Subject: Low platform AGV for a frame assembly hall

We are fitting out a customer's hall where heavy machine frames wait for the crane between assembly stands. We need a low platform AGV that drives in under a frame, raises itself on swing arms and carries the frame on four outriggers. We expect to take ten a year.

A frame weighs up to 4,000 kg, with its centre of mass up to 300 mm lengthways and 100 mm sideways from the middle. It rests on two long sills, 70 mm wide, 1,600 mm apart between centres and 300 mm above the floor. Each sill wants support at two places about 2.5 m apart. Cross members lie at least 60 mm higher than the sills' undersides. The stands' legs, which end under the sills, leave a lane 1,300 mm wide, with gaps of 400 mm at the lifting places. Nothing may reach more than 1,200 mm from the lane's centreline.

The vehicle must be under 330 mm high when it drives in, and at most 3.4 m long. It must carry the sills at 500 mm or higher, and be ready to leave within a minute of stopping. We need 0.5 m/s loaded, travel in any direction and turning on the spot. One charge from the site's 48 V chargers must cover an eight-hour shift: ten loaded trips of 100 m and the empty returns.

The floor is level concrete with joints up to 5 mm high. Fitters of 100 kg will stand on the vehicle. The service hoist takes 1,600 kg. ISO 3691-4 applies.

We have 110,000 euros for each vehicle. You will know your own shop best. We assume the usual for special vehicles: machining, sheet metal, welding and painting in house, and outside suppliers for castings, forgings, mouldings, gears, extrusions, rubber, printed parts, hydraulics, drives and electronics.

# The design

**What a frame does to the wheels**

The sills lie outside any wheel that fits the lane, so the load's offset matters. Raised, the wheels stand 1,570 mm apart lengthways and 668 mm across. The worst wheel carries 4,000 × (0.5 + 300/1,570) × (0.5 + 100/668) + 1,450/4 = 2,160 kg, or 21.2 kN. The worst outrigger carries 4,000 × (0.5 + 300/2,502) × (0.5 + 100/1,600) = 1,395 kg, or 13.7 kN.

**Choices that set the layout**

| Question | Chosen | Loses, and why |
|---|---|---|
| Outriggers | Telescopic, side by side, passing each other | Hinged arms about 600 mm long sweep through the legs beside a 400 mm gap. Arms in one line can be only 485 mm long, so a 585 mm stroke leaves nothing in the guide. |
| Swing arms | Two bogies on parallelogram links | A single arm of 560 mm tilts 32° over a 300 mm lift, and the steering axis tilts with it. |
| Lift drive | One diagonal cylinder per bogie | An upright cylinder with 300 mm of stroke is taller than the 250 mm lowered deck. |
| Wheel motor | Inside the wheel | Motor and reducer, 65 mm long together, would cut the tread from 124 to 59 mm beside the wheel and more than double its pressure. |

**Sinking over the bogies**

Each bogie hangs on four links, 560 mm long and 120 mm apart. As the body sinks 300 mm, the bogie rolls 87 mm inward and its pods clear the arm boxes. The lift therefore runs only with straight wheels and open brakes.

The cylinder spans the parallelogram's diagonal, which grows from 573 to 632 mm. Its force is the bogie's load × length/120, so it varies by only a tenth. With the frame 300 mm off centre, and the whole vehicle's mass counted, it is (4,000 × 0.691 + 725) × 9.81 × 632/120 = 180 kN. A 100 mm bore at 350 bar gives 275 kN. Links further apart would lower the force, but their 192 mm lugs already fill the 190 mm arm box.

The lower links are welded to a 76.1 × 12.5 mm torsion tube, which stops the body rolling. A load 100 mm aside puts about 4.5 kN m into it, or 65 MPa.

**Outriggers that reach past the legs**

Each arm is a welded box, 155 mm high and 108 mm wide. At full reach its tail and mouth shoes are 197 mm apart and the sill lies 408 mm beyond the mouth. The mouth carries 13.7 × 605/197 = 42 kN. Bending there is 5.6 kN m over 210,000 mm³, or 27 MPa. The mouth shoe is bronze and sees about 5 MPa; the tail shoes are acetal. A 1,700 N ball-screw actuator inside each arm moves it, unloaded only.

Lips on the pads stop the sills sliding outward. The frame bends the body upward in the middle by about 11 kN m. At the port openings the side plates alone see about 120 MPa.

**A driven, steered wheel in a 200 mm pod**

- **Tyre:** 136 × 124 mm polyurethane, at 21,200/(136 × 124) = 1.3 MPa.
- **Drive:** level running at 1 to 1.5% resistance asks 9 to 14 N m of a wheel. Motor and 35:1 reducer give 37 N m for 30 minutes. Spindle and motor cheek are aluminium, to lead the heat out to a fan.
- **Bearings:** the more heavily loaded one carries 12.2 kN of its 62 kN rating, about 44,000 hours at full speed.
- **Steering:** turning on the spot asks friction × load × tread/4, or 394 to 526 N m at 0.6 to 0.8. The 160 N m gearmotor gives 160 × 94/28 = 537 N m before tooth losses, about 515 after, and 700 at peak. An idler lets it stand outside the wheel's swing.
- **Pivot:** a crossed-roller ring sits from below in the module plate, so the wheel presses it into its seat.

**Made ten at a time**

Ten vehicles a year at this price cannot carry casting patterns or press tools. The structure is laser-cut plate and sawn hollow section, and most of the machining goes into seats and wheel modules.

| Pieces | Material | Process | What it asks of the shape |
|---|---|---|---|
| Body, arm boxes, arms, pods | S355; box roofs S690 | Laser-cut, welded | Flat plates, tabs and weld slots |
| Lugs, lower links | S355 | Laser-cut, bored after welding | Straight ways for a boring bar |
| Bogie beams, pod tubes | S355 hollow section | Sawn, drilled | Stock 150 × 100 × 10 |
| Nose, pod noses, deck, end covers, control panel | S235; tail cover S355 | Laser-cut, some folded | Simple bends |
| Pod covers, louvres | DC01 | Laser-cut, some folded | 2 mm sheet |
| Steering gears, link and cylinder pins | 42CrMo4 | Turned, gears hobbed, hardened, ground | Round blanks |
| Drums | C45 | Turned, ground | Seats reached from the ends |
| Spindles; motor cheeks | 6061 | Turned; laser-cut and milled | Open bores |
| Deck border, rests | 6063 | Sawn profile | One constant section each, so that one simple die serves each |
| Arm caps, port recesses | PA12 | Laser-sintered | No tooling |
| Skirts | NBR | Cut from sheet | Flat strips |

Bought parts include the battery, power pack, cylinders, actuators, motors, reducers, bearings, tyres, scanners and controllers. Two cylinders on one power pack cost less than four with their own valves.

**Leads that follow every movement**

Leads run on rails under the deck, down the links and through the bogie beam into the pods. A slip ring passes them to each wheel, and an energy chain to each arm's tip. The wheel's plug mates blind, so four screws release the wheel downward.

**Assembly and service**

1. Weld each arm box with its lugs and bore it, then weld it into the body. Weld and bore the bogies.
2. Build the wheels and raise them into the pods. Pin the links and cylinders to the bogies, then to the body.
3. Slide in the arms with their actuators, plug them in and fit the mouth shoes.
4. Fit the battery, pump and control panel, then the covers and deck.

The links' pins are greased through nipples.

**Against the brief**

| Target | Verdict |
|---|---|
| Height under 330 mm | Met: 297 over the deck rests, deck at 250 |
| Lane 1,300 mm | Met: 1,170 with the rear arms parked 100 mm out, so that their scanners see both flanks |
| Length 3.4 m | Met: 3.06 m |
| Reach 1,200 mm from centre | Met: 1,084 at full stroke, over the front arms' stop buttons |
| 400 mm gaps | Met: pads 180 mm wide; the two of one end stand 102 mm out of line and together take 282 mm |
| Sills and cross members | Met once the front arms run out 469 mm: at the 444 in the model, their lips would stand 16 mm under the sills. Seats 88 mm wide, 2,502 mm apart along each sill; deck rests end 47 mm above the pads |
| Sills at 500 mm | Met: 550. The arms' undersides are then at 347, so they pass 47 mm over the stands' legs on the way out |
| Ready within a minute | Met: 15 s for the arms and 20 s for the lift |
| 0.5 m/s | Met: 0.61 |
| Any direction, turning on the spot | Wheels steer ±95°. Loaded turning at friction 0.8 needs slightly more than rated torque, within peak: to be tested |
| 4,000 kg with its offsets | To be tested. The arm box roof's notch is estimated at 330 MPa at full offset. S355 would leave a margin of 1.08, too thin under a frame, where 1.5 is usual: the roof is cut from S690, which gives 690/330 = 2.1 against yielding. Fatigue at the notch's cut edge and the welds beside it, where S690 hardly helps, has to be worked out before release. The roof is welded to a procedure of its own, with low-hydrogen wire and limited heat, which has to be qualified before the first roof is welded |
| One shift | To be tested. 48 V × 140 Ah × 85% gives 5.7 kWh; the 24 V supply at its full 300 W takes 2.4 in eight hours, which leaves 3.3 for driving and lifting |
| 48 V charging | Met for chargers that also feed 24 V to the pilot pins: a socket on each side. For any other charger, each vehicle needs a small 24 V supply for those pins, fed from the mains, as many chargers give no voltage before they sense a battery. It isn't in the model yet, and the buyer has to say which kind the site has |
| 5 mm joints | Clearance met: skirts at 7 mm, steel at 16. Crossing at speed is to be tested. Starting with two wheels against a full step is missed: with the frame 300 mm off centre, the heavier end asks (4,000 × 0.691 + 725) × 9.81 N × 25.6 mm = 876 N m, against 4 × 110 N m at peak. The vehicle computer then has to back off and take the joint with a run-up, a routine still to be written. At 0.5 m/s the vehicle brings 5,450 × 0.5²/2 = 681 J, and raising that end 5 mm takes 171 J; the crossing test has to settle the run-up's length |
| Fitter on top | Met on the deck: about 60 MPa in its 6 mm panels, for a strip 600 mm wide. Met on the end covers. Midway between a centre cover's spacers, 240 mm apart, a fitter puts 981 × 240/4 = 59 N m into a strip 100 mm wide. Sheet of 3 mm would see 390 MPa there and sag 6 mm onto the leads; the 6 mm plate sees 98 and sags less than 1 mm. The nose top, 6 mm, and the tail cover, 5 mm, have a third spacer in the middle, so they span 180 mm: 44 N m gives 79 and 183 MPa, without counting the nose wall and the tail cover's fold, which carry them beyond the roofs. The camera hood sees about 140 MPa at its root. Countersunk screws keep the tail cover clear of the rear pad that draws in 5 mm above it. The plate weighs 6 kg more than sheet |
| 1,600 kg | Estimated at 1,450; to be weighed |
| ISO 3691-4 | To be tested. Four scanners, three stop buttons and two contactors in series serve it |
| 110,000 euros | Not costed: suppliers' prices and shop hours have to be added up before release. Plate structure, shared pieces and two cylinders serve it |

These weak spots remain, and the first is still open:

- At the bottom of the lift the wheelbase shrinks to 1,396 mm. The worst wheel then carries 2,220 kg, just over its tyre's 2,200, and starts to roll under it in the lift. An offset load travels raised, but there 2,160 kg leaves only 2%, on an estimated mass and before a joint under one wheel adds its share. The tyre's maker has to confirm a higher load at these low speeds, or a stronger tyre must be chosen.
- Tyres and motors suit short loaded runs, not continuous ones.
- The steering gears run open and need greasing.
- With a rear arm drawn in beyond its parking place, only slow straight travel is allowed.

design.py (build123d, millimetres) builds the pieces and their assembly, and ends with product, the parts list, where each made piece names the folder of its shop programs. Part 1 of 5:

FILE: design.py
"""Low platform AGV: a body that rises on two swing-arm bogies and carries its load on four telescopic outriggers."""

import math
from collections import namedtuple

from build123d import *

# The nose points to -y. The front end is the rear end turned half round, so pieces of both ends are drawn for the rear.
# Plates are sketched from the datum of their assembly: the middle of the vehicle, a steering axis or an arm's tip, and the floor.

# ---- Body
LIFT = 300
PLATE = 12
BODY_X = 500
INSIDE_X = BODY_X - PLATE
BODY_Z = 333
LEDGE_Z, LEDGE_X, LEDGE_Y = 519, 428, 1048
FRAME_TOP = LEDGE_Z + PLATE
BAY_Y, BAY_WALL, BAY_FLOOR = 297, 10, 8
BAY_Z = BODY_Z + BAY_FLOOR
RAIL_X, RAIL_W, RAIL_Z, RAIL_T, BRACKET_L, BRACKET_W, BRACKET_T = 75, 50, 496, 6, 50, 18, 10  # cable rails
CORNER_T = 8
LONG_CORNER_SCREWS = [(-1236, 495), (-1143, 495), (-1056, 495), (-941, 443), (-864, 399), (-1236, 347), (-1056, 347)]
SHORT_CORNER_SCREWS = [(730, 347), (817, 347), (865, 426), (1041, 347), (1041, 455), (1007, 495)]
SMALL_CORNER_SCREW, WASHER_T = (-994, 430), 2
GUIDE_AT, GUIDE_PITCH, GUIDE_T = (-684, 415), 44, 25
LOW_SWITCH_Y, LOW_SWITCH_Z, LOW_SWITCH_T = (536, -625), 481, 32
LOW_SWITCH_SCREWS = [(-27, -12), (27, 12)]
NAME_PLATE_AT = (-796, 462)

# ---- Deck
DECK_TOP, DECK_T = 550, 6
DECK_Z = DECK_TOP - DECK_T
DECK_X, DECK_Y, SEAM_Y, SEAM_GAP = 475, 1076, 318, 4
DECK_CORNER, DECK_ANGLE = 150, 30
CORNER_Y = DECK_Y - DECK_CORNER * math.tan(math.radians(DECK_ANGLE))
CORNER_LENGTH = DECK_CORNER / math.cos(math.radians(DECK_ANGLE))
BORDER_TOE = 23
DECK_SCREW_X = 444
END_SCREW_Y, MIDDLE_SCREW_Y = (372, 897, 962), (233, 299)
SEAM_SCREW_X = (-408, -134, 134, 408)
SEAM_BAR_Y, SEAM_BAR_T = (280, 345), 20
REST_Y, REST_H, REST_PAD, REST_LIP = (853, 1027), 35, (106, 128, 4), (10, 8)
REST_PAD_AT, REST_SCREWS = (444, sum(REST_Y) / 2), [(415, 910), (415, 970)]

# ---- Louvre panel and service port
PORT_Y, LOUVRE_T = -42, 2
LOUVRE_SCREWS = [(-195, 485), (195, 485), (-115, 357), (115, 357)]
PORT_SCREWS = [(y, z) for y in (-55, 55) for z in (356, 480)]
PORT_W, PORT_Z, PORT_DEPTH, PORT_WALL = 92, (363, 473), 52, 3
SOCKET_AT, SWITCH_AT = (22, 453), (-22, 453)  # the main switch in the left port, a blanking plug in the right one
FAN, FAN_PITCH, FAN_AT = 80, 71.5, (110, 440)  # 80 mm fan
FAN_SCREWS = [(FAN_AT[0] + s * FAN_PITCH / 2, FAN_AT[1] - s * FAN_PITCH / 2) for s in (-1, 1)]
SONAR_AT = (172, 446)

# ---- Arm boxes: two slots side by side; the inner one opens to +x, the outer one to -x
BOX_Y, SLOT = 1115, 118
INNER_Y = BOX_Y + PLATE + SLOT / 2
DIVIDER_Y = BOX_Y + PLATE + SLOT
OUTER_Y = INNER_Y + SLOT + PLATE
FACE_Y = OUTER_Y + SLOT / 2 + PLATE
SLOT_Z, ROOF_Z, ROOF_T = 341, 509, 10
BLIND_X, MOUTH_X = 433, 445
NOTCH_X, NOTCH_W = 286, 72
RELIEF_X, RELIEF_D = NOTCH_X + 26, 90  # the roof is in tension at its inner notch, which therefore ends round under the pocket cover
EAR_X, EAR_Y = 410, 1050
TONGUE_Y, GUSSET_X, TONGUE_W, TONGUE_TIP = 760, 225, 24, 10  # roof and floor run on along the side plates as their flanges
SHORT_END, BRACE, BRACE_T = 1072, [(INSIDE_X, 1066), (452, BOX_Y)], 20
COVER_X, COVER_Y = 143, (1100, 1355)
SPACER_H, COVER_T = 6, 6  # the end covers bear a fitter
COVER_Z = LEDGE_Z + SPACER_H
INNER_MOUTH = [(430, FACE_Y), (435, 1256), (366, INNER_Y + NOTCH_W / 2), (NOTCH_X, INNER_Y + NOTCH_W / 2), (NOTCH_X, INNER_Y - NOTCH_W / 2), (361, INNER_Y - NOTCH_W / 2), *BRACE[::-1], (INSIDE_X, EAR_Y)]
OUTER_MOUTH = [(-BODY_X, EAR_Y), (-BODY_X, 1257), (-443, 1257), (-374, OUTER_Y - NOTCH_W / 2), (-NOTCH_X, OUTER_Y - NOTCH_W / 2), (-NOTCH_X, OUTER_Y + NOTCH_W / 2), (-340, OUTER_Y + NOTCH_W / 2), (-400, 1364), (-418, FACE_Y)]
POCKET_SCREWS = [(237, INNER_Y), (-237, OUTER_Y)]
POCKET_SMALL_SCREWS = [(s * x, y) for s in (1, -1) for x, y in ((172, 1314), (280, 1121))] + [(-473, 1076)]
POCKET_DOME_SCREWS = [(438, 1073), (-438, 1073)]
COVER_SCREWS = [(s * x, y) for s in (1, -1) for x, y in ((97, 1124), (120, 1335))]
END_COVER_SCREWS = [(180, 1378), (0, 1378), (-180, 1378)]
TAIL_GAP, TAIL_Z, TAIL_BOLTS, TAIL_STOP_AT = 24, 400, [(160, 440), (-160, 440)], (-95, 465)
TAIL_T, TAIL_BEND = 5, 8  # below the rear pad that draws in over it
RESCUE_AT, PENDANT_AT, PENDANT, HOLDER_T, HOLDER_SCREWS = (140, 480), (300, 440), (150, 36, 56), 4, [(-50, 36), (50, 36)]  # rescue socket and pendant, above the tail scanner's plane
PLUG_WELD_X = (-340, -220, 0, 220, 340)  # slots through which the roof is welded to the divider
TAB_X, TAB, TAB_PLAY = (-395, -280, -140, 0, 140, 280, 395), (70, 6), 0.4  # tabs of the divider, welded in the floor from below, so that no bead lies in a slot

# ---- Cable ways
WIRE_Z, LAMP_GROOVE = 455, (190, 6, 5)  # the groove's start, width and depth
PLUG_AT, PLUG_PITCH, PLUG_WAY = (-88, 424), 60, (44, 20)  # an arm's plug, in its slot
DUCT_X, DUCT_Y, DUCT_H, DUCT_WALL, DUCT_FOOT, NOTCH = (-400, -47), -44, 34, 3, (-366, 20), (95, 24)
DUCT_SCREWS, SOCKET_SIZE = [(-391, PLUG_AT[1]), (-375, PLUG_AT[1])], (76, 26, 12)
TROUGH_X, TROUGH_W, TROUGH_H, TROUGH_T, TROUGH_Z, TROUGH_SCREW = (-230, 262), 60, 14, 1.5, 420, (-200, -8)
CHAIN, CHAIN_R, CHAIN_Y, CHAIN_END_L = (27, 15), 24, 13, 30
CHAIN_FIXED_X, CHAIN_MOVING_X, CHAIN_END_SCREWS = 215, -445, [(-7, 0), (7, 0)]
CHAIN_Z = (TROUGH_Z + TROUGH_T, TROUGH_Z + TROUGH_T + 2 * CHAIN_R + CHAIN[1])
TOW_X, TOW_Y, TOW_Z, TOW_T, TOW_WIRE_D, TOW_SCREWS = (-183, -138), (-14, 28), 416, 3, 16, [(-164, 0), (-147, 0)]
SWITCH_WIRE, SWITCH_WIRE_D, BEAM_WIRE_D = (INSIDE_X - 18, LOW_SWITCH_Z), 16, 24
ENTRY_Z, ENTRY_T = 511, 17
ENTRY_SCREWS = [(135, ENTRY_Z), (-135, ENTRY_Z)]
Lane = namedtuple("Lane", "wall rail d")  # x at the bay wall, x on the rail, diameter
POD_LANES, ARM_LANES = [Lane(112, 94, 10), Lane(98, 85, 6)], [Lane(87, 78, 5), Lane(77, 72, 5)]
COAX_LANE = Lane(122, 75, 3)
RAM_LANES, NOSE_LANES = [Lane(-64, -64, 10), Lane(-50, -54, 10), Lane(-38, -46, 4)], [Lane(47, 56, 5), Lane(57, 62, 5), Lane(67, 67, 4)]

# ---- Nose
NOSE_Y, NOSE_X, NOSE_T, NOSE_TOP_T = -1450, 196, 3, 6
NOSE_TOP = COVER_Z + NOSE_TOP_T
NOSE_ROOT = (214, -FACE_Y - 1)
NOSE_BOLTS = [(s * x, z) for s in (1, -1) for x, z in ((172, 384), (97, 357))]
SOUNDER_SCREWS = [(91, 506), (91, 405), (175, 506), (175, 428), (165, 406)]
HOOD_LINE, HOOD_Z, HOOD_T = [(-82, NOSE_Y - 2), (-43, -1513), (43, -1513), (82, NOSE_Y - 2)], 494, 4
HOOD_SCREWS = [(x, y) for x in (-65, 65) for y in (-1428, -1402)]
GUARD_LINE, GUARD_Z, GUARD_T = [(-84, NOSE_Y - 2.7), (-36, -1528), (36, -1528), (84, NOSE_Y - 2.7)], (324, 368, 394), 5
GUARD_SCREW_Z = (330, 358)
SCANNER_Y, SCANNER_Z = -1480, GUARD_Z[0] + PLATE
SCANNER_SCREWS = [(-25, -1470), (25, -1470)]
CAMERA, CAMERA_AT, LENS_AT, FLASH_AT, FLASH = (58, 28, 32), (0, -1508, 476), (-9, 2), (10, 2), (8, 20)
FASCIA_T = 6
FASCIA_SCREWS = [(350, 497), (232, 497), (272, 354)]
SLANT = 28
HANDLE_AT, HANDLE_L, HANDLE_W, HANDLE_H, HANDLE_FOOT = (272, 440), 170, 22, 54, 34
HANDLE_SCREWS = [(HANDLE_AT[0] + s * (HANDLE_L - HANDLE_FOOT) / 2 * math.sin(math.radians(SLANT)), HANDLE_AT[1] + s * (HANDLE_L - HANDLE_FOOT) / 2 * math.cos(math.radians(SLANT))) for s in (1, -1)]
LAMP_AT, LAMP = (313, 422), (17, 126)

# ---- Outriggers, from the tip at x = 0
ARM_L, ARM_W, WEB_T, WEB_Y = 905, 108, 8, 42
SHOE_T, SHOE_LIP, SLIDE_PLAY = 6, 8, 1
ARM_Z = SLOT_Z + SHOE_T
ARM_TOP = ROOF_Z - SHOE_T - SLIDE_PLAY
WEB_Z = (ARM_Z + PLATE, ARM_TOP - PLATE)
ARM_HOME, ARM_STROKE = 485, 585
ARM_OUT = {"rear": 585, "front": 444}
ARM_PARK = {"rear": 100, "front": 0}  # for travel the rear arms stay so far out that their scanners sweep both flanks
TIP_X, TIP_Y, CAP_T = -34, 26, 4
END_PLATE_X, END_PLATE_T, TIP_BLOCK_T = -125, 20, 15
CAP_SCREW = (-115, 382)
TAIL_SHOE_L, SHOE_WEAR = 80, 1
TAIL_SCREW_X = (-ARM_L + 20, -ARM_L + 60)
MOUTH_SHOE_X, MOUTH_SHOE_L = 402, 75
MOUTH_SCREWS = [(x, y) for x in (-20, 20) for y in (-30, 30)]
ROD_PIN, ROD_PIN_D, ACTUATOR_W = (-151, 393), 16, 58
ANCHOR_SCREWS = [(-18, 380), (18, 380), (-18, 468), (18, 468)]
ANCHOR_PILOT, ANCHOR_PILOT_D = (0, 424), 20
CARRIER_X, CARRIER_W, CARRIER_H = (-197, -70), 68, 33
CARRIER_SCREWS = [(-182, 0), (-96, 0)]
PAD_Y, PAD_W, PAD_T, LIP_T = 14, 180, 15, 8
PAD_Z = ARM_TOP + CARRIER_H
Pad = namedtuple("Pad", "inner corner outer nose lip screw")
FRONT_PAD, REAR_PAD = Pad(-198, -135, -66, 52, -110, -92), Pad(-304, -125, -56, 72, -215, -150)
LIP_PITCH, PAD_NOTCH = 70, (28, 5)  # width and depth of the notch round a front pad's inner screw
RECESS_Z, RECESS_ANGLE, RECESS_L = 373, 33, 62
STOP_AT, BUTTONS_AT = (-14, 34), [(25, 47), (19, 21)]
CONTROL_SCREWS = [(-42, 55), (43, 56), (2, 6)]
TIP_SCANNER_X, ANTENNA_X = -50, -25
TIP_SCANNER_SCREWS = [(-75, -24), (-62, 26)]

# ---- Swing arms
LINK_L, LINK_T, LINK_GAP, EYE_R = 560, 25, 120, 36
PIN_D, PIN_PLAY, BUSH_D, BUSH_TIGHT = 40, 0.1, 44, 0.05
LUG_T, LUG_GAP, EYE_W, LUG_REACH, LUG_R = 20, 33, 28.5, 55, 26
LUG_TOE = (30, 8)  # length and thickness of a barrel lug's toe, under the bogie beam
SHIM_T = 2  # nominal: the shims are picked to suit the forks as welded
KEEPER, KEEPER_PITCH, KEEPER_SINK, KEEPER_PLAY, PIN_END = (25, 64, 6), 44, 6, 0.5, 12  # a keeper plate lies in a slot of each pin, as in DIN 15058
BAR_WAY = 34  # through the pod walls, in line with the pins, for a boring bar of 30
LINK_X = 176
PIVOT_Y, PIVOT_Z = BOX_Y - LUG_REACH, 60
SWING = math.degrees(math.asin(LIFT / LINK_L))
REACH = math.sqrt(LINK_L**2 - LIFT**2)
BOGIE_Y = PIVOT_Y - REACH
TUBE_D, TUBE_WALL, TUBE_AT, LINK_BELLY = 76.1, 12.5, LINK_L - 110, 44
RAM_OUT, RAM_IN = math.hypot(REACH, LIFT + LINK_GAP), math.hypot(LINK_L, LINK_GAP)
RAM_ANGLE = math.degrees(math.atan2(LIFT + LINK_GAP, REACH))
# Only the relief valve limits the force, at 275 kN; overload is judged by the load sensors of the pods.
# The lift runs only with all wheels straight, their brakes open and their motors following the 87 mm that each bogie travels.
RAM_BORE, RAM_ROD, RAM_BAR, PISTON_L, PISTON_TOP = 100, 56, 350, 45, 220
RAM_PIN_D, BALL_D, BALL_SEAT, BALL_W, RAM_EYE_R, RAM_EYE_W = 45, 60, 68, (32, 25), 44, 28  # spherical plain bearing GE 45, ISO 12240-1, PTFE fabric: C 360 kN
BEAM, BEAM_WALL, BEAM_R, BEAM_Z = (100, 150), 10, 15, 26
BEAM_Y = BOGIE_Y - LUG_REACH - BEAM[0] / 2
BEAM_WIRE = (115, 115)
STRAP_SCREWS = [(-10, 55), (10, 55)]
STRAP_W, STRAP_TOP, STRAP_TAIL, STRAP_BEND = 40, 66, 35, 15  # the earth strap trails on the floor

# ---- Pods, from the steering axis; +x is outboard, +y toward the vehicle's end
POD_X, POD_Y = 334, 785
POD_W, POD_L, POD_Z, POD_CORNER, POD_WALL = 110, 379, 25, 38, 10
POD_INSIDE = POD_W - POD_WALL
POD_TOP, HUMP_TOP, HUMP_X, SKIN = 176, 194, (50, 68), 2
POD_END_T, POD_NOSE_T, POD_JOINT_Y = 8, 6, 308
SKIN_Z, SKIN_RISE = (94, 146), (215, 315)
POD_SIDE_SCREW_Y, POD_SIDE_SCREW_Z = (-205, 150), (110, 84)
POD_END_SCREWS, POD_NOSE_SCREWS = [(-85, 82), (85, 82)], [(-32, 164), (53, 164)]
SKIRT_Z, SKIRT_T, STRIP_Z, SKIRT_SCREW_Z = 7, 3, (30, 49), 40
Skirt = namedtuple("Skirt", "start end screws")
OUTER_SKIRT = Skirt(-POD_L, POD_L - POD_CORNER - 4, (-368, -268, -65, 135, 240, 328))
INNER_SKIRT = Skirt(-160, POD_L, (-140, 25, 190, 355))
END_SKIRT = Skirt(-POD_W, POD_W, (-88, 0, 88))
NOSE_SKIRT = Skirt(-POD_W, POD_W - POD_CORNER - 4, (-88, -18, 56))
POD_TUBE_Y, POD_WIRE_Z = BEAM_Y - POD_Y, 135
BAR_WAYS = [(BOGIE_Y - POD_Y, PIVOT_Z + dz) for dz in (0, LINK_GAP)]
SHELF_Z, SHELF_T, SHELF_Y = 28, 6, (POD_TUBE_Y + BEAM[0] / 2, -106)  # below the boring bar
SHELF_LAP = BEAM_R - math.sqrt(BEAM_R**2 - (BEAM_Z + BEAM_R - SHELF_Z - SHELF_T) ** 2)  # into the tube's round corner
DRIVER_AT, DRIVER, DRIVER_SOCKET = [(-45, -179), (45, -179)], (70, 110, 34), (0, -25)
SPLASH_T, GAUGE_Y, GAUGE, GAUGE_PITCH = 4, -155, (POD_WALL, 76, 9), 60
POD_FAN, POD_FAN_PITCH, POD_FAN_Z = 60, 50, 116  # 60 mm fan

# ---- Wheel modules
WHEEL_D, WHEEL_W, DRUM_D, BAND_D, TYRE_GAP = 136, 124, 110, 116, 2
AXLE_Z = WHEEL_D / 2
FORK_X, CHEEK_T = WHEEL_W / 2 + TYRE_GAP, 20
MODULE, GEAR_TEETH, IDLER_TEETH, PINION_TEETH, BACKLASH = 2, 94, 36, 28, 0.16
IDLER_ANGLE, IDLER_PIN, IDLER_BUSH, IDLER_WASHER, IDLER_FLOAT = 60, (20, 60), (26, 20), (35, 1), 0.5  # the idler lets a small pinion drive from outside the wheel's swing
GEAR_SPAN, PINION_SPAN = (MODULE * (IDLER_TEETH + count) / 2 for count in (GEAR_TEETH, PINION_TEETH))
IDLER_X = -PINION_SPAN * math.sin(math.radians(IDLER_ANGLE))
IDLER_Y = math.sqrt(GEAR_SPAN**2 - IDLER_X**2)
PINION_Y = IDLER_Y + PINION_SPAN * math.cos(math.radians(IDLER_ANGLE))
GEAR_Z, GEAR_T, GEAR_SPIGOT = 126, 20, 3
RING_Z, RING_H, RING_BORE, RING_RACE, RING_D = GEAR_Z + GEAR_T + 1, 22, 80, 124, 165
RING_INNER_PCD, RING_OUTER_PCD, RING_SINK = 97, 148, 5.4  # crossed roller bearing CRBF 8022 AD or RU124G: ten counterbores for M5 in each ring, facing opposite ways
TABLE_Z, TABLE_T, TABLE_Y, TABLE_LAP = 155, 20, (SHELF_Y[1] - 2, 216), 5
Cheek = namedtuple("Cheek", "x y foot")  # where its screws stand, and how far it reaches below the axle
MOTOR_CHEEK, BEARING_CHEEK = Cheek(-74, 38, 39), Cheek(71, 43, 43)
CHEEK_EDGE, CHEEK_STEP, CHEEK_SHOULDER, CHEEK_WASHER_T = 7, 9, 28, 1.6  # the screws go up from shoulders below the axle
CHEEK_DOWEL_Y, DOWEL_D = 21, 6
WHEEL_PLUG_D, WHEEL_PLUG_L, WHEEL_PLUG_NOSE = 14, 14, (11, 8)
STEER_RANGE = 95
SLIP_RING, SLIP_HUB_D, SLIP_TAB, SLIP_SCREWS = (76, 33), 36, (69, 10), [(0, -12), (0, 12)]
MOUNT_Z, MOUNT_T, MOUNT_X, MOUNT_Y, MOUNT_L = 113, 10, 74, (-47, 58), 90
MOUNT_ROOM, MOUNT_POST_Y = (-50, 54, 52), 10  # left, right and back of the pinion's room; where the post behind the idler begins
MOUNT_SCREWS = [(64, -28), (64, 28), (-62, 22), (-62, 46)]
SPIGOT_D, GEARBOX_PCD, SHAFT_D, KEY_W = 80, 100, 22, 6
PINION_Z, PINION_T, HUB_D, HUB = GEAR_Z + 1, GEAR_T, 36, (-10, 24)
STEER_RATIO, WHEEL_RATIO = 160, 35
# along the axle, from the inside of the motor cheek
SPINDLE_D, NECK_D, NECK_BORE, NECK_SEAT, SPINDLE_PCD, SPINDLE_END = 79, 65, 44, 4, 55, 98
BULKHEAD, STATOR_AT, REDUCER_AT, OUTPUT_END = (24, 36), (38, 68), 70, 103
STATOR_D, ROTOR_D, ROTOR_SEAT, ROTOR_SHAFT_D, REDUCER_D, OUTPUT_PCD, DRIVE_PIN_D = 69, 41, 30, 12, 72, 52, 8
OUTPUT_D, PILOT_DEPTH = 66, 5  # the reducer's output flange, and the drum's pilot bore for it
BRAKE_D, BRAKE_PCD, STUB_D, STUB_BEARING = 42, 35, 35, (72, 17)
DRUM_BEARING, ROTOR_BEARING = (100, 18), (28, 8)
# The drum runs on an NJ 1013 and an NJ 207; its pilot holds the spindle's free end in line, through the reducer's output bearing.
# Their turning rings are pressed, n6 and P7; their standing rings slide, g6 and H7, and each takes the thrust of one side.
# Level running with the rated load asks 9 to 14 N m of a wheel. The rated 37 N m is for 30 minutes: its 120 W of loss leave through the aluminium
# spindle and motor cheek into the air of the pod's fan, at about 0.65 K/W. A PT1000 in the winding has the driver derate from 100 C and stop at 120.
TIGHT, HEAVY_TIGHT, SLIDING, END_FLOAT, BAND_TIGHT = 0.01, 0.04, 0.03, 0.4, 0.09
NEEDLE_TIGHT = 0.02  # a drawn cup takes its size from its seat: N6, as DIN 618 asks in steel
BOND_PLAY, HUB_FLAT = 0.03, 5  # the hubs are bonded on their flats

# ---- Centre bay
BATTERY, BATTERY_SCREWS = (400, 540, 180), [(x, y) for x in (-212, 212) for y in (-220, 220)]
FOOT_T = 8
PUMP_X, PUMP_SCREWS = -325, [(x, y) for x in (-80, 80) for y in (-60, 60)]
PANEL_X, PANEL, PANEL_T = 328, (192, 556), 4
PANEL_Z = BAY_Z + SPACER_H
PANEL_SCREWS = [(x, y) for x in (-84, 84) for y in (-268, 268)]
Unit = namedtuple("Unit", "size spots")
COMPUTER, SAFETY = Unit((150, 90, 60), [(0, -209)]), Unit((150, 70, 95), [(0, -119)])
CONVERTER, FUSE_BLOCK = Unit((150, 56, 42), [(0, -46)]), Unit((150, 70, 50), [(0, 107)])
CONTACTOR, MAIN_FUSE = Unit((56, 55, 66), [(-46, 180), (46, 180)]), Unit((110, 32, 36), [(0, 234)])
RELAY = Unit((56, 50, 36), [(285, 465), (380, 465)])  # on the bay walls: the precharge unit or the rescue box, and a charge relay
RESCUE_BOX = (RELAY.size[0], 80, 44)
BOARD, BOARD_Y, BOARD_T, BOARD_POST = (140, 70), 27, 1.6, 8
BOARD_OUTLETS = [(x, 22) for x in range(-51, 52, 17)]  # supply, computer, safety controller, four fans
BOARD_SCREWS = [(x, y) for x in (-65, 65) for y in (-30, 30)]

CLEARANCE = {3: 3.4, 4: 4.5, 5: 5.5, 6: 6.6, 8: 9, 10: 11}
SLEEVE = {5: 7, 6: 8}  # steel sleeves that take a screw's clamping force through plastic
PITCH = {3: 0.5, 4: 0.7, 5: 0.8, 6: 1, 8: 1.25, 10: 1.5, 12: 1.75}
CUT = Mode.SUBTRACT
FLIP = Rot(180, 0, 0)


# ---- Places

def side(x):
    """A sketch of (y, z) that looks toward +x."""
    return Plane((x, 0, 0), (0, 1, 0), (1, 0, 0)).location


def across(y):
    """A sketch of (x, z) that looks toward -y."""
    return Plane((0, y, 0), (1, 0, 0), (0, -1, 0)).location


def level(z):
    return Pos(0, 0, z)


def facing(point, way):
    return Plane(point, z_dir=way).location


def at(plane, points, turn=Location()):
    return [plane * Pos(*p) * turn for p in points]


def shifted(points, du, dv=0):
    return [(u + du, v + dv) for u, v in points]


def paired(points):
    return [(s * u, v) for s in (1, -1) for u, v in points]


def ring(d, count, start=0):
    return [(d / 2 * math.cos(a), d / 2 * math.sin(a)) for a in (math.radians(start + 360 * k / count) for k in range(count))]


def opposite(place, thick=0):
    """The place across x = 0, for a round piece or for a plate of that thickness, which is turned over."""
    plane = Plane(place)
    image = lambda v: Vector(-v.X, v.Y, v.Z)
    return Plane(image(plane.origin + plane.z_dir * thick), image(plane.x_dir), image(plane.z_dir) * (-1 if thick else 1)).location


def both(places, thick=0):
    return [*places, *(opposite(p, thick) for p in places)]


def facet(start, end, along, z):
    """On the upright face from start to end, looking out to its right; its y is up."""
    way = (Vector(end) - Vector(start)).normalized()
    return Plane(Vector(start) + way * along + Vector(0, 0, z), way, (way.Y, -way.X, 0)).location


# ---- Features

def outline(*corners, mode=Mode.ADD):
    Polygon(*corners, align=None, mode=mode)


def span(u0, u1, v0, v1, mode=Mode.ADD, radius=0):
    with Locations(((u0 + u1) / 2, (v0 + v1) / 2)):
        if radius:
            RectangleRounded(abs(u1 - u0), abs(v1 - v0), radius, mode=mode)
        else:
            Rectangle(abs(u1 - u0), abs(v1 - v0), mode=mode)


def block(x0, x1, y0, y1, z0, z1, mode=Mode.ADD):
    with Locations(((x0 + x1) / 2, (y0 + y1) / 2, (z0 + z1) / 2)):
        Box(abs(x1 - x0), abs(y1 - y0), abs(z1 - z0), mode=mode)


def boss(d, z0, z1, places=((0, 0),), mode=Mode.ADD):
    with Locations(*places), Locations((0, 0, (z0 + z1) / 2)):
        Cylinder(d / 2, abs(z1 - z0), mode=mode)


def through(d, points):
    with Locations(*points):
        Hole(d / 2)


def clear(thread, points):
    through(CLEARANCE[thread], points)


def tapped(thread, points):
    through(thread, points)


def countersunk(thread, points, z, sunk=0, turn=Location()):
    with Locations(*at(level(z), points, turn)):
        CounterSinkHole(CLEARANCE[thread] / 2, 1.12 * thread + sunk, counter_sink_angle=90)


def blind(thread, depth, mouths):
    """Tapped to depth, and drilled three pitches further."""
    boss(thread, -depth, 0, mouths, CUT)
    boss(thread - PITCH[thread], -depth - 3 * PITCH[thread], 0, mouths, CUT)


def ears(size, spots, axis=0):
    """The two fixing holes of each of these units."""
    reach = size[axis] / 2 + 7
    return [(x + s * reach * (1 - axis), y + s * reach * axis) for x, y in spots for s in (1, -1)]


def turned(*profile):
    """A body of revolution about z, from (diameter, z)."""
    with BuildSketch(Plane.XZ) as half:
        outline(*((d / 2, z) for d, z in profile))
    revolve(half.sketch, Axis.Z)


def bent(line, thick, radius):
    """The section of a strip that is folded along line; the metal lies to its left."""
    outer = [Vector(p) for p in line]
    ways = [(b - a).normalized() for a, b in zip(outer, outer[1:])]
    lefts = [Vector(-w.Y, w.X) for w in ways]
    inner = [p + (a + b) * (thick / (1 + a.dot(b))) for p, a, b in zip(outer, [lefts[0], *lefts], [*lefts, lefts[-1]])]
    with BuildSketch() as section:
        outline(*outer, *inner[::-1])
        for k in range(1, len(line) - 1):
            left_turn = ways[k - 1].cross(ways[k]).Z > 0
            fillet(section.vertices().sort_by_distance(outer[k])[0], radius + thick * left_turn)
            fillet(section.vertices().sort_by_distance(inner[k])[0], radius + thick * (not left_turn))
    return section.sketch


def louvres(window, centre, angle, pitch, width):
    """Slanted slots that fill a window, on both sides of x = 0."""
    with BuildSketch() as slots:
        with Locations(Location(centre, angle)), GridLocations(0, pitch, 1, 7):
            Rectangle(200, width)
        outline(*window, mode=Mode.INTERSECT)
        mirror(about=Plane.YZ)
    return slots.sketch


def teeth(count):
    """An involute spur gear of 20 degrees, with a tooth on +x."""
    pitch = MODULE * count / 2
    base, root, tip = pitch * math.cos(math.radians(20)), pitch - 1.25 * MODULE, pitch + MODULE
    involute = lambda r: math.sqrt(max(r / base, 1) ** 2 - 1) - math.acos(min(base / r, 1))
    half = lambda r: (math.pi * MODULE / 2 - BACKLASH) / 2 / pitch + involute(pitch) - involute(r)
    point = lambda r, k, flank: (r * math.cos(a := 2 * math.pi * k / count + flank * half(r)), r * math.sin(a))
    with BuildSketch() as gear:
        with BuildLine():
            for k in range(count):
                ThreePointArc(*(point(r, k, -1) for r in (root, pitch, tip)))
                Line(point(tip, k, -1), point(tip, k, 1))
                ThreePointArc(*(point(r, k, 1) for r in (tip, pitch, root)))
                Line(point(root, k, 1), point(root, k + 1, -1))
        make_face()
    return gear.sketch


def other_hand(piece):
    with BuildPart() as p:
        add(mirror(piece, Plane.YZ, mode=Mode.PRIVATE))
    return p.part


# ---- Frame

RAIL_SCREW_Y = (BAY_Y + BAY_WALL + BRACKET_L, BOX_Y - BRACKET_W / 2)
GUIDE_SCREWS = [(GUIDE_AT[0], GUIDE_AT[1] + s * GUIDE_PITCH / 2) for s in (1, -1)]
LOW_SWITCH_HOLES = [(y + math.copysign(1, y) * u, LOW_SWITCH_Z + v) for y in LOW_SWITCH_Y for u, v in LOW_SWITCH_SCREWS]


def make_side_plate():
    long_end = -DIVIDER_Y - PLATE
    with BuildPart() as p:
        with BuildSketch():
            outline((long_end, BODY_Z), (SHORT_END, BODY_Z), (SHORT_END, ROOF_Z), (LEDGE_Y, ROOF_Z), (LEDGE_Y, LEDGE_Z), (-LEDGE_Y, LEDGE_Z), (-LEDGE_Y, ROOF_Z), (long_end, ROOF_Z))
            span(PORT_Y - PORT_W / 2 - 1, PORT_Y + PORT_W / 2 + 1, PORT_Z[0] - 1, PORT_Z[1] + 1, CUT, 3)
            for s in (1, -1):
                span(PORT_Y + s * (FAN_AT[0] - FAN / 2 - 3), PORT_Y + s * (SONAR_AT[0] + 16), FAN_AT[1] - FAN / 2 - 1, FAN_AT[1] + FAN / 2 + 1, CUT, 3)
        extrude(amount=PLATE)
        tapped(10, LONG_CORNER_SCREWS + SHORT_CORNER_SCREWS)
        tapped(6, shifted(LOUVRE_SCREWS, PORT_Y))
        tapped(5, [*shifted(PORT_SCREWS, PORT_Y), SMALL_CORNER_SCREW])
        clear(10, GUIDE_SCREWS)
        clear(6, LOW_SWITCH_HOLES)
        through(14, shifted(ANCHOR_SCREWS, -INNER_Y))  # for the driver
    return p.part


def make_bay_floor():
    with BuildPart() as p:
        with BuildSketch():
            Rectangle(2 * INSIDE_X, 2 * (BAY_Y + BAY_WALL))
        extrude(amount=BAY_FLOOR)
        tapped(8, BATTERY_SCREWS + shifted(PUMP_SCREWS, PUMP_X))
        tapped(6, shifted(PANEL_SCREWS, PANEL_X))
    return p.part


def make_bay_wall():
    top = DECK_Z - SEAM_BAR_T
    with BuildPart() as p:
        with BuildSketch():
            span(-INSIDE_X, INSIDE_X, BAY_Z, LEDGE_Z)
            span(-LEDGE_X + 1, LEDGE_X - 1, LEDGE_Z, top)
            span(-RAIL_X - 50, RAIL_X + 50, RAIL_Z + RAIL_T, top, CUT)
        extrude(amount=BAY_WALL)
        through(SWITCH_WIRE_D, paired([SWITCH_WIRE]))
        tapped(5, ENTRY_SCREWS)
        tapped(4, ears(*RELAY))
    return p.part


def make_ledge():
    with BuildPart() as p:
        with BuildSketch():
            outline((LEDGE_X, -LEDGE_Y), (BODY_X, -LEDGE_Y), (BODY_X, 1003), (458, LEDGE_Y), (LEDGE_X, LEDGE_Y))
        extrude(amount=PLATE)
        tapped(8, [(DECK_SCREW_X, s * y) for s in (1, -1) for y in END_SCREW_Y + MIDDLE_SCREW_Y])
    return p.part


def make_seam_bar():
    with BuildPart() as p:
        with BuildSketch():
            span(-LEDGE_X + 1, LEDGE_X - 1, *SEAM_BAR_Y)
        extrude(amount=SEAM_BAR_T)
        tapped(8, [(x, MIDDLE_SCREW_Y[1]) for x in SEAM_SCREW_X])
    return p.part


def make_cable_rail():
    with BuildPart() as p:
        with BuildSketch():
            span(-RAIL_W / 2, RAIL_W / 2, RAIL_SCREW_Y[0] - 9, BOX_Y - 1)
        extrude(amount=RAIL_T)
        through(9, [(0, y) for y in range(400, 1100, 150)])  # for cable ties
        tapped(6, [(0, y) for y in RAIL_SCREW_Y])
    return p.part


def make_rail_bracket():
    with BuildPart() as p:
        with BuildSketch():
            span(-BRACKET_L, 10, -BRACKET_W / 2, BRACKET_W / 2)
        extrude(amount=BRACKET_T)
        clear(6, [(0, 0)])
    return p.part


def make_box_floor():
    edge, inside = FACE_Y - PLATE, INSIDE_X - TONGUE_W
    tongue = [(400, BOX_Y), (inside, EAR_Y), (inside, TONGUE_Y + 80), (INSIDE_X - TONGUE_TIP, TONGUE_Y), (INSIDE_X, TONGUE_Y)]
    with BuildPart() as p:
        with BuildSketch():
            outline(*((-x, y) for x, y in tongue[::-1]), *tongue, (INSIDE_X, SHORT_END), (456, BOX_Y), (456, BOX_Y + PLATE), (MOUTH_X, INNER_Y - 20), (MOUTH_X, edge), (-MOUTH_X, edge), (-MOUTH_X, OUTER_Y - 20), (-INSIDE_X, DIVIDER_Y + PLATE))
            with Locations(*((x, DIVIDER_Y + PLATE / 2) for x in TAB_X)):
                Rectangle(TAB[0] + TAB_PLAY, PLATE + TAB_PLAY, mode=CUT)
        extrude(amount=PLATE)
        clear(4, shifted(MOUTH_SCREWS, MOUTH_SHOE_X, INNER_Y) + shifted(MOUTH_SCREWS, -MOUTH_SHOE_X, OUTER_Y))
    return p.part


PLUG_SCREWS = paired([(PLUG_PITCH / 2, 0)])


def plug_way(s):
    """The opening in a slot's wall through which its arm is plugged in"""
    x, z = s * PLUG_AT[0], PLUG_AT[1]
    with BuildSketch() as way:
        with Locations((x, z)):
            RectangleRounded(*PLUG_WAY, 3)
    extrude(way.sketch, amount=PLATE, mode=CUT)
    clear(4, shifted(PLUG_SCREWS, x, z))


def make_inner_wall():
    with BuildPart() as p:
        with BuildSketch():
            span(-INSIDE_X, 456, SLOT_Z, ROOF_Z)
        extrude(amount=PLATE)
        plug_way(1)
    return p.part


def make_corner_brace():
    with BuildPart() as p:
        with BuildSketch():
            span(0, math.dist(*BRACE), SLOT_Z, ROOF_Z)
        extrude(amount=BRACE_T)
    return p.part


def make_divider():
    with BuildPart() as p:
        with BuildSketch():
            outline((-INSIDE_X, SLOT_Z), (MOUTH_X, SLOT_Z), (MOUTH_X, 490), (432, ROOF_Z), (-INSIDE_X, ROOF_Z))
            with Locations(*((x, SLOT_Z) for x in TAB_X)):
                Rectangle(TAB[0], 2 * TAB[1])
        extrude(amount=PLATE)
    return p.part


def end_wall():
    with BuildSketch() as wall:
        outline((-460, 327), (-425, 320), (-330, 320), (-311, 338), (311, 338), (330, 320), (420, 320), (MOUTH_X, 345), (MOUTH_X, 490), (432, ROOF_Z), (-440, ROOF_Z), (-460, 490))
        with Locations(*paired([(420, 350)])):
            Circle(6.5, mode=CUT)
    return wall.sketch


def make_rear_wall():
    with BuildPart() as p:
        extrude(end_wall(), amount=PLATE)
        plug_way(-1)
        tapped(6, TAIL_BOLTS)
        tapped(5, shifted(HOLDER_SCREWS, *PENDANT_AT))
    return p.part


def make_front_wall():
    with BuildPart() as p:
        extrude(end_wall(), amount=PLATE)
        plug_way(-1)
        tapped(6, NOSE_BOLTS + paired(FASCIA_SCREWS))
        through(16, paired([HANDLE_SCREWS[1]]))
        start, width, depth = LAMP_GROOVE
        with BuildSketch():  # for the lamps' leads, behind the fascias
            with Locations(*paired([((start + LAMP_AT[0]) / 2, LAMP_AT[1])])):
                SlotCenterToCenter(LAMP_AT[0] - start, width)
        extrude(amount=depth, mode=CUT)
        for x, z in paired(HANDLE_SCREWS[:1]):
            block(x - 8, x + 8, z - 8, ROOF_Z, 0, PLATE, CUT)
    return p.part


def make_blind_plate():
    with BuildPart() as p:
        with BuildSketch():
            span(-SLOT / 2, SLOT / 2, SLOT_Z, ROOF_Z)
        extrude(amount=PLATE)
        clear(6, ANCHOR_SCREWS)
        through(ANCHOR_PILOT_D + 0.4, [ANCHOR_PILOT])
    return p.part


def make_box_roof():
    tongue = [(INSIDE_X, TONGUE_Y), (INSIDE_X - TONGUE_TIP, TONGUE_Y), (EAR_X, 900), (GUSSET_X, BOX_Y)]
    with BuildPart() as p:
        with BuildSketch():
            outline(*INNER_MOUTH[:-1], *tongue, *((-x, y) for x, y in tongue[::-1]), (-INSIDE_X, LEDGE_Y), (-BODY_X, LEDGE_Y), *OUTER_MOUTH[1:])
            with Locations(*((x, DIVIDER_Y + PLATE / 2) for x in PLUG_WELD_X)):
                SlotOverall(70, ROOF_T, mode=CUT)
            with Locations((RELIEF_X, INNER_Y)):
                Circle(RELIEF_D / 2, mode=CUT)
        extrude(amount=ROOF_T)
        tapped(10, POCKET_DOME_SCREWS)
        tapped(8, POCKET_SCREWS)
        tapped(6, POCKET_SMALL_SCREWS + COVER_SCREWS + END_COVER_SCREWS)
    return p.part


# ---- Covers of the body

def pocket_cover(s, mouth):
    mine = lambda points: [q for q in points if q[0] * s > 0]
    with BuildPart() as p:
        with BuildSketch():
            outline(*mouth[::s], *((s * x, y) for x, y in ((EAR_X, EAR_Y), (350, 1085), (COVER_X, 1085), (COVER_X, 1304), (223, FACE_Y))))
        extrude(amount=PLATE)
        clear(10, mine(POCKET_DOME_SCREWS))
        countersunk(8, mine(POCKET_SCREWS), PLATE)
        countersunk(6, mine(POCKET_SMALL_SCREWS), PLATE)
    return p.part


def make_inner_pocket_cover():
    return pocket_cover(1, [*INNER_MOUTH[:-2], (468, 1078), (456, EAR_Y)])


def make_outer_pocket_cover():
    return pocket_cover(-1, OUTER_MOUTH)


def make_centre_cover():
    half = [(COVER_X - 1, COVER_Y[0]), (COVER_X - 1, 1305), (190, COVER_Y[1])]
    with BuildPart() as p:
        with BuildSketch():
            outline(*half, *((-x, y) for x, y in half[::-1]))
        extrude(amount=COVER_T)
        clear(6, COVER_SCREWS)
    return p.part


SPACER_PROFILE, POST_PROFILE, TAIL_POST_PROFILE = ([(CLEARANCE[6], 0), (14, 0), (14, length), (CLEARANCE[6], length)] for length in (SPACER_H, -NOSE_Y - NOSE_T - FACE_Y, TAIL_GAP))


def make_spacer():
    with BuildPart() as p:
        turned(*SPACER_PROFILE)
    return p.part


def make_tail_cover():
    """Closes the cable way over the rear wall, and bears a fitter"""
    top, back = COVER_Z + TAIL_T, FACE_Y + TAIL_GAP + TAIL_T
    with BuildPart() as p:
        extrude(side(-192) * bent([(back, TAIL_Z), (back, top), (COVER_Y[1] + 3, top)], TAIL_T, TAIL_BEND), amount=384)
        countersunk(6, END_COVER_SCREWS, top)
        boss(CLEARANCE[6], 0, TAIL_T, at(across(back), TAIL_BOLTS), CUT)
        boss(16.3, 0, TAIL_T, at(across(back), [TAIL_STOP_AT]), CUT)
        boss(22.3, 0, TAIL_T, at(across(back), [RESCUE_AT]), CUT)
    return p.part


def make_tail_shelf():
    """Carries the tail scanner and stands out round it as its guard"""
    half = [(110, FACE_Y), (-GUARD_LINE[1][0], -GUARD_LINE[1][1])]
    with BuildPart() as p:
        with BuildSketch() as plan:
            outline(*half, *((-x, y) for x, y in half[::-1]))
            fillet(plan.vertices().group_by(Axis.Y)[-1], 12)
        extrude(amount=PLATE)
        clear(5, [(x, -y) for x, y in SCANNER_SCREWS])
    return p.part


def make_tail_post():
    with BuildPart() as p:
        turned(*TAIL_POST_PROFILE)
    return p.part


def make_long_corner_plate():
    end = -DIVIDER_Y - PLATE
    with BuildPart() as p:
        with BuildSketch():
            outline((end, 335), (end + 15, 320), (-690, 320), (-690, 334), (-1030, 525), (end, 525))
        extrude(amount=CORNER_T)
        clear(10, LONG_CORNER_SCREWS)
        clear(5, [SMALL_CORNER_SCREW])
    return p.part


def make_short_corner_plate():
    with BuildPart() as p:
        with BuildSketch():
            outline((680, 338), (690, 324), (SHORT_END - 12, 324), (SHORT_END, 336), (SHORT_END, 490), (1045, 517), (1003, 525), (945, 525))
        extrude(amount=CORNER_T)
        clear(10, SHORT_CORNER_SCREWS)
    return p.part


def make_name_plate():
    with BuildPart() as p:
        with BuildSketch():
            RectangleRounded(116, 48, 2)
        extrude(amount=1)
    return p.part


def make_pod_guide():
    """A bumper that a pod meets before the side plate if it is knocked sideways"""
    with BuildPart() as p:
        with BuildSketch():
            RectangleRounded(40, 80, 8)
        extrude(amount=GUIDE_T)
        tapped(10, [(0, s * GUIDE_PITCH / 2) for s in (1, -1)])
    return p.part


def make_louvre_panel():
    with BuildPart() as p:
        with BuildSketch():
            outline((-128, 346), (128, 346), (208, 420), (208, 496), (-208, 496), (-208, 420))
            span(-PORT_W / 2 - 1, PORT_W / 2 + 1, PORT_Z[0] - 1, PORT_Z[1] + 1, CUT, 3)
            add(louvres([(81, 478), (152, 478), (152, 418), (81, 372)], (116, 445), 33, 14, 7), mode=CUT)
        extrude(amount=LOUVRE_T)
        clear(6, LOUVRE_SCREWS)
        clear(5, PORT_SCREWS)
        clear(4, paired(FAN_SCREWS))
        through(18.2, paired([SONAR_AT]))
    return p.part


def make_port_recess():
    low, high = PORT_Z
    with BuildPart() as p:
        with BuildSketch():
            span(-63, 63, 348, 488, radius=4)
        extrude(amount=PORT_WALL)
        with BuildSketch(Plane.YZ):
            outline((low, 0), (high, 0), (high, -PORT_DEPTH), (432, -PORT_DEPTH), (low, -PORT_WALL))
        extrude(amount=PORT_W / 2, both=True)
        with BuildSketch(Plane.YZ):
            outline((low + 3, PORT_WALL), (high - 3, PORT_WALL), (high - 3, PORT_WALL - PORT_DEPTH), (433, PORT_WALL - PORT_DEPTH), (low + 3, -1))
        extrude(amount=PORT_W / 2 - PORT_WALL, both=True, mode=CUT)
        through(SLEEVE[5] + 0.3, PORT_SCREWS)
        through(22.3, [SOCKET_AT, SWITCH_AT])
    return p.part


# ---- Deck

def end_panel(rests):
    half = [(DECK_X - 0.5, SEAM_Y + SEAM_GAP / 2), (DECK_X - 0.5, CORNER_Y - 0.5), (DECK_X - DECK_CORNER, DECK_Y - 0.6)]
    with BuildPart() as p:
        with BuildSketch():
            outline(*half, *((-x, y) for x, y in half[::-1]))
        extrude(amount=DECK_T)
        countersunk(8, paired([(DECK_SCREW_X, y) for y in END_SCREW_Y]), DECK_T)
        if rests:
            tapped(5, paired(REST_SCREWS))
    return p.part


def make_front_deck_panel():
    return end_panel(False)


def make_rear_deck_panel():
    return end_panel(True)


def make_middle_deck_panel():
    with BuildPart() as p:
        with BuildSketch():
            Rectangle(2 * DECK_X - 1, 2 * SEAM_Y - SEAM_GAP)
        extrude(amount=DECK_T)
        countersunk(8, paired([(DECK_SCREW_X, s * y) for s in (1, -1) for y in MIDDLE_SCREW_Y]), DECK_T)
        countersunk(8, [(x, s * MIDDLE_SCREW_Y[1]) for s in (1, -1) for x in SEAM_SCREW_X], DECK_T)
        through(9, [(301, -36), (400, -36), (400, 36)])
    return p.part


BORDER_SECTION = [(0, DECK_TOP - FRAME_TOP), (0, DECK_Z - FRAME_TOP), (LEDGE_X - DECK_X, DECK_Z - FRAME_TOP), (LEDGE_X - DECK_X, 0), (BORDER_TOE, 0), (BORDER_TOE, 3)]
SIDE_MITRE, END_MITRE = (90 - DECK_ANGLE) / 2, DECK_ANGLE / 2
Border = namedtuple("Border", "length start end screws")
SIDE_LENGTH, JOINT_L = CORNER_Y - SEAM_Y, 20
MIDDLE_START = JOINT_L / 2 + 0.5 - SEAM_Y

BORDERS = {
    "middle": Border(SEAM_Y - 0.5 - MIDDLE_START, 0, 0, [s * y - MIDDLE_START for s in (1, -1) for y in MIDDLE_SCREW_Y]),
    "joint": Border(JOINT_L, 0, 0, []),
    "first side": Border(SIDE_LENGTH, 0, SIDE_MITRE, [y - SEAM_Y for y in END_SCREW_Y]),
    "first corner": Border(CORNER_LENGTH, SIDE_MITRE, END_MITRE, []),
    "end": Border(2 * (DECK_X - DECK_CORNER), END_MITRE, END_MITRE, []),
    "second corner": Border(CORNER_LENGTH, END_MITRE, SIDE_MITRE, []),
    "second side": Border(SIDE_LENGTH - JOINT_L / 2 - 0.5, SIDE_MITRE, 0, [CORNER_Y - y for y in END_SCREW_Y]),
}


def border(name):
    """A mitred length of the deck's edge profile, along x; +y is outward."""
    length, start, end, screws = BORDERS[name]
    first, last = (60 * math.tan(math.radians(a)) for a in (start, end))
    with BuildPart() as p:
        with BuildSketch(Plane.YZ.offset(-40)):
            outline(*BORDER_SECTION)
        extrude(amount=length + 80)
        with BuildSketch():
            outline((first, -60), (length - last, -60), (length + last, 60), (-first, 60))
        extrude(amount=30, mode=Mode.INTERSECT)
        if screws:
            clear(8, [(x, DECK_SCREW_X - DECK_X) for x in screws])
    return p.part


def make_border_joint():
    return border("joint")


def make_middle_border():
    return border("middle")


def make_first_side_border():
    return border("first side")


def make_first_corner_border():
    return border("first corner")


def make_end_border():
    return border("end")


def make_second_corner_border():
    return border("second corner")


def make_second_side_border():
    return border("second side")


REST_SECTION, REST_BEVEL = [(362, 0), (470, 0), (498, REST_H), (390, REST_H)], 32


def make_left_deck_rest():
    ramp = REST_H * math.tan(math.radians(REST_BEVEL))
    with BuildPart() as p:
        with BuildSketch(Plane.XZ.offset(-REST_Y[1])):
            outline(*REST_SECTION)
        extrude(amount=REST_Y[1] - REST_Y[0])
        with BuildSketch(Plane.YZ):
            outline((REST_Y[0], 0), (REST_Y[0] + ramp, REST_H), (REST_Y[0], REST_H))
            outline((REST_Y[1], 0), (REST_Y[1], REST_H), (REST_Y[1] - ramp, REST_H))
        extrude(amount=BODY_X, mode=CUT)
        countersunk(5, REST_SCREWS, REST_H)
    return p.part


def make_right_deck_rest():
    return other_hand(make_left_deck_rest())


def make_rest_pad():
    with BuildPart() as p:
        with BuildSketch():
            Rectangle(*REST_PAD[:2])
        extrude(amount=REST_PAD[2])
        through(12, shifted(REST_SCREWS, -REST_PAD_AT[0], -REST_PAD_AT[1]))  # the screws come out through these
    return p.part


def make_rest_lip():
    with BuildPart() as p:
        with BuildSketch():
            Rectangle(REST_PAD[0], REST_LIP[0])
        extrude(amount=REST_LIP[1])
    return p.part


# ---- Nose

def make_nose_wall():
    line = [(-NOSE_ROOT[0], NOSE_ROOT[1]), (-NOSE_X, NOSE_Y), (NOSE_X, NOSE_Y), NOSE_ROOT]
    with BuildPart() as p:
        extrude(level(362) * bent(line, NOSE_T, NOSE_T), amount=COVER_Z - 362)
        with BuildSketch(Plane(across(NOSE_Y))):
            outline((-182, 362), (-95, 330), (95, 330), (182, 362))
        extrude(amount=-NOSE_T)
        with BuildSketch(Plane(across(NOSE_Y))):
            span(-56, 56, 320, 452)
            add(louvres([(100, 410), (167, 410), (167, 503), (100, 503)], (135, 466), 31, 15, 6.5))
        extrude(amount=-NOSE_T, mode=CUT)
        boss(CLEARANCE[6], -NOSE_T, 0, at(across(NOSE_Y), NOSE_BOLTS), CUT)
        boss(CLEARANCE[4], -NOSE_T, 0, at(across(NOSE_Y), paired(SOUNDER_SCREWS)), CUT)
        boss(30, -NOSE_T, 0, at(across(NOSE_Y), [(0, CAMERA_AT[2])]), CUT)
    return p.part


def make_nose_top():
    half = [(NOSE_X, NOSE_Y), NOSE_ROOT, (NOSE_ROOT[0], -1381), (191, -COVER_Y[1] - 2)]
    with BuildPart() as p:
        with BuildSketch():
            outline(*half, *((-x, y) for x, y in half[::-1]))
        extrude(amount=NOSE_TOP_T)
        countersunk(6, [(x, -y) for x, y in END_COVER_SCREWS], NOSE_TOP_T)
        tapped(4, HOOD_SCREWS)
    return p.part


def make_nose_post():
    with BuildPart() as p:
        turned(*POST_PROFILE)
    return p.part


CAMERA_MOUNT_SCREWS = both([facet(*HOOD_LINE[2:], along, HOOD_Z + 7) for along in (34, 50)])


def make_hood_rim():
    with BuildPart() as p:
        extrude(level(HOOD_Z) * bent(HOOD_LINE, NOSE_T, NOSE_T), amount=NOSE_TOP - HOOD_Z)
        boss(3.9, -NOSE_T, 0, CAMERA_MOUNT_SCREWS, CUT)
    return p.part


def make_hood_top():
    with BuildPart() as p:
        with BuildSketch():
            outline((-78, -1390), *HOOD_LINE, (78, -1390))
        extrude(amount=HOOD_T)
        countersunk(4, HOOD_SCREWS, HOOD_T)
    return p.part


def inset(line, depth):
    """The open outline, moved to its left."""
    ways = [(Vector(b) - Vector(a)).normalized() for a, b in zip(line, line[1:])]
    lefts = [Vector(-w.Y, w.X) for w in ways]
    return [Vector(q) + (a + b) * (depth / (1 + a.dot(b))) for q, a, b in zip(line, [lefts[0], *lefts], [*lefts, lefts[-1]])]


def make_camera_mount():
    (w, d, h), (_, y, z) = CAMERA, CAMERA_AT
    with BuildPart() as p:
        with BuildSketch(Plane.XY.offset(z - h / 2 - 5)) as plan:
            outline(*inset(HOOD_LINE, NOSE_T))
            fillet(plan.vertices().group_by(Axis.Y)[0], NOSE_T + 1)
        extrude(amount=h + 22)
        block(-w / 2 - 0.3, w / 2 + 0.3, y - 10, y + d, z - h / 2 - 0.3, z + h / 2 + 0.3, CUT)
        block(-15, 15, y, NOSE_Y, z - 10, z + 10, CUT)
        boss(2.7, -NOSE_T - 12, 0, CAMERA_MOUNT_SCREWS, CUT)
    return p.part


def make_scanner_guard():
    low, front, back = GUARD_Z
    length = math.dist(*GUARD_LINE[2:])
    with BuildPart() as p:
        extrude(level(low) * bent(GUARD_LINE, GUARD_T, GUARD_T), amount=front - low)
        for wing, s in ((facet(*GUARD_LINE[2:], 0, 0), 1), (facet(*GUARD_LINE[:2], length, 0), -1)):
            with BuildSketch(Plane(wing)):
                outline((s * 25, front), (s * length, front), (s * length, back))
            extrude(amount=-GUARD_T)
            boss(9, -GUARD_T, 0, [wing * Pos(s * 72, 370)], CUT)
        boss(CLEARANCE[5], -GUARD_T, 0, at(across(GUARD_LINE[1][1]), [(0, z) for z in GUARD_SCREW_Z]), CUT)
    return p.part


def make_guard_floor():
    front = GUARD_LINE[1][1] + GUARD_T
    with BuildPart() as p:
        with BuildSketch() as plan:
            outline(*inset(GUARD_LINE, GUARD_T))
            fillet(plan.vertices().group_by(Axis.Y)[0], GUARD_T + 1)
        extrude(amount=PLATE)
        clear(5, SCANNER_SCREWS)
        blind(5, 9, at(across(front), [(0, GUARD_SCREW_Z[0] - GUARD_Z[0])]))
    return p.part


def make_fascia():
    with BuildPart() as p:
        with BuildSketch():
            outline((217, 343), (300, 343), (368, 459), (368, 514), (217, 514))
            with Locations(LAMP_AT):
                Rectangle(LAMP[0] + 0.6, LAMP[1] + 0.6, rotation=-SLANT, mode=CUT)
        extrude(amount=FASCIA_T)
        clear(6, FASCIA_SCREWS)
        clear(8, HANDLE_SCREWS)
    return p.part


def make_handle():
    """Lies in its sketch, feet on y = 0."""
    half, gap = HANDLE_L / 2, HANDLE_L / 2 - HANDLE_FOOT
    with BuildPart() as p:
        with BuildSketch() as profile:
            outline((-half, 0), (half, 0), (half, HANDLE_H - 8), (half - 6, HANDLE_H), (6 - half, HANDLE_H), (-half, HANDLE_H - 8))
            outline((-gap, 0), (gap, 0), (gap, 16), (gap + 12, 24), (gap + 12, HANDLE_H - 16), (-gap - 12, HANDLE_H - 16), (-gap - 12, 24), (-gap, 16), mode=CUT)
            fillet(profile.vertices().filter_by(lambda v: abs(abs(v.X) - gap - 12) < 0.1), 5.5)
        extrude(amount=HANDLE_W)
        blind(8, 16, at(across(0), [(s * (HANDLE_L - HANDLE_FOOT) / 2, HANDLE_W / 2) for s in (1, -1)]))
    return p.part


# ---- Outriggers

TIP = [(TIP_X, -ARM_W / 2), (0, -TIP_Y), (0, TIP_Y), (TIP_X, ARM_W / 2)]
CAP_LINE = [(END_PLATE_X + 2, -ARM_W / 2), *TIP, (END_PLATE_X + 2, ARM_W / 2)]
CAP_FACET_SCREWS = [facet(*pair, math.dist(*pair) / 2, WEB_Z[1] - TIP_BLOCK_T / 2) for pair in (TIP[:2], TIP[2:])]
CAP_SIDE_SCREWS = [facing((CAP_SCREW[0], s * ARM_W / 2, CAP_SCREW[1]), (0, s, 0)) for s in (1, -1)]
RECESS = Plane((0, 0, RECESS_Z), (0, 1, 0), (math.cos(math.radians(RECESS_ANGLE)), 0, math.sin(math.radians(RECESS_ANGLE)))).location
RESET_AT = facet(*TIP[:2], 20, 424)
TAIL_SCREWS = [(x, 0) for x in TAIL_SCREW_X]


def top_flange(scanner):
    with BuildPart() as p:
        with BuildSketch():
            outline((-ARM_L, -ARM_W / 2), *TIP, (-ARM_L, ARM_W / 2))
        extrude(amount=PLATE)
        tapped(10, CARRIER_SCREWS)
        tapped(5, TAIL_SCREWS)
        if scanner:
            countersunk(5, TIP_SCANNER_SCREWS, PLATE)
            tapped(12, [(ANTENNA_X, 0)])
    return p.part


def make_front_top_flange():
    return top_flange(False)


def make_rear_top_flange():
    return top_flange(True)


def make_bottom_flange():
    """Its tip is set back for the skirt of the cap."""
    with BuildPart() as p:
        with BuildSketch():
            outline((-ARM_L, -ARM_W / 2), (-62, -ARM_W / 2), *inset([(-48, -ARM_W / 2), *TIP, (-48, ARM_W / 2)], CAP_T + 0.5), (-62, ARM_W / 2), (-ARM_L, ARM_W / 2))
        extrude(amount=PLATE)
        tapped(5, TAIL_SCREWS)
    return p.part


def make_web():
    with BuildPart() as p:
        with BuildSketch():
            span(-ARM_L, END_PLATE_X, *WEB_Z)
            with Locations((-ARM_L, PLUG_AT[1])):
                SlotOverall(2 * NOTCH[0], NOTCH[1], mode=CUT)  # passes the lead duct
        extrude(amount=WEB_T)
        through(ROD_PIN_D + 0.3, [ROD_PIN])
    return p.part


def make_arm_end_plate():
    half = ARM_W / 2 - CAP_T
    with BuildPart() as p:
        with BuildSketch():
            span(-half, half, *WEB_Z)
            span(-13, 13, 430, WEB_Z[1], CUT)
        extrude(amount=END_PLATE_T)
        blind(6, 11, [facing((s * half, CAP_SCREW[1], CAP_SCREW[0] - END_PLATE_X), (s, 0, 0)) for s in (1, -1)])
    return p.part


def make_tip_block():
    back = END_PLATE_X + END_PLATE_T
    with BuildPart() as p:
        with BuildSketch():
            outline(*inset([(back, -ARM_W / 2), *TIP, (back, ARM_W / 2)], CAP_T))
            with Locations((back, 0)):
                SlotCenterToCenter(2 * (ANTENNA_X - back), 16, mode=CUT)
        extrude(amount=TIP_BLOCK_T)
        clear(5, TIP_SCANNER_SCREWS)
        blind(5, 9, [level(TIP_BLOCK_T - WEB_Z[1]) * q * level(-CAP_T) for q in CAP_FACET_SCREWS])
    return p.part


def make_tip_guard():
    with BuildPart() as p:
        with BuildSketch():
            outline(*inset([(-95, -ARM_W / 2), *TIP, (-95, ARM_W / 2)], CAP_T + 0.5))
        extrude(amount=PLATE)
    return p.part
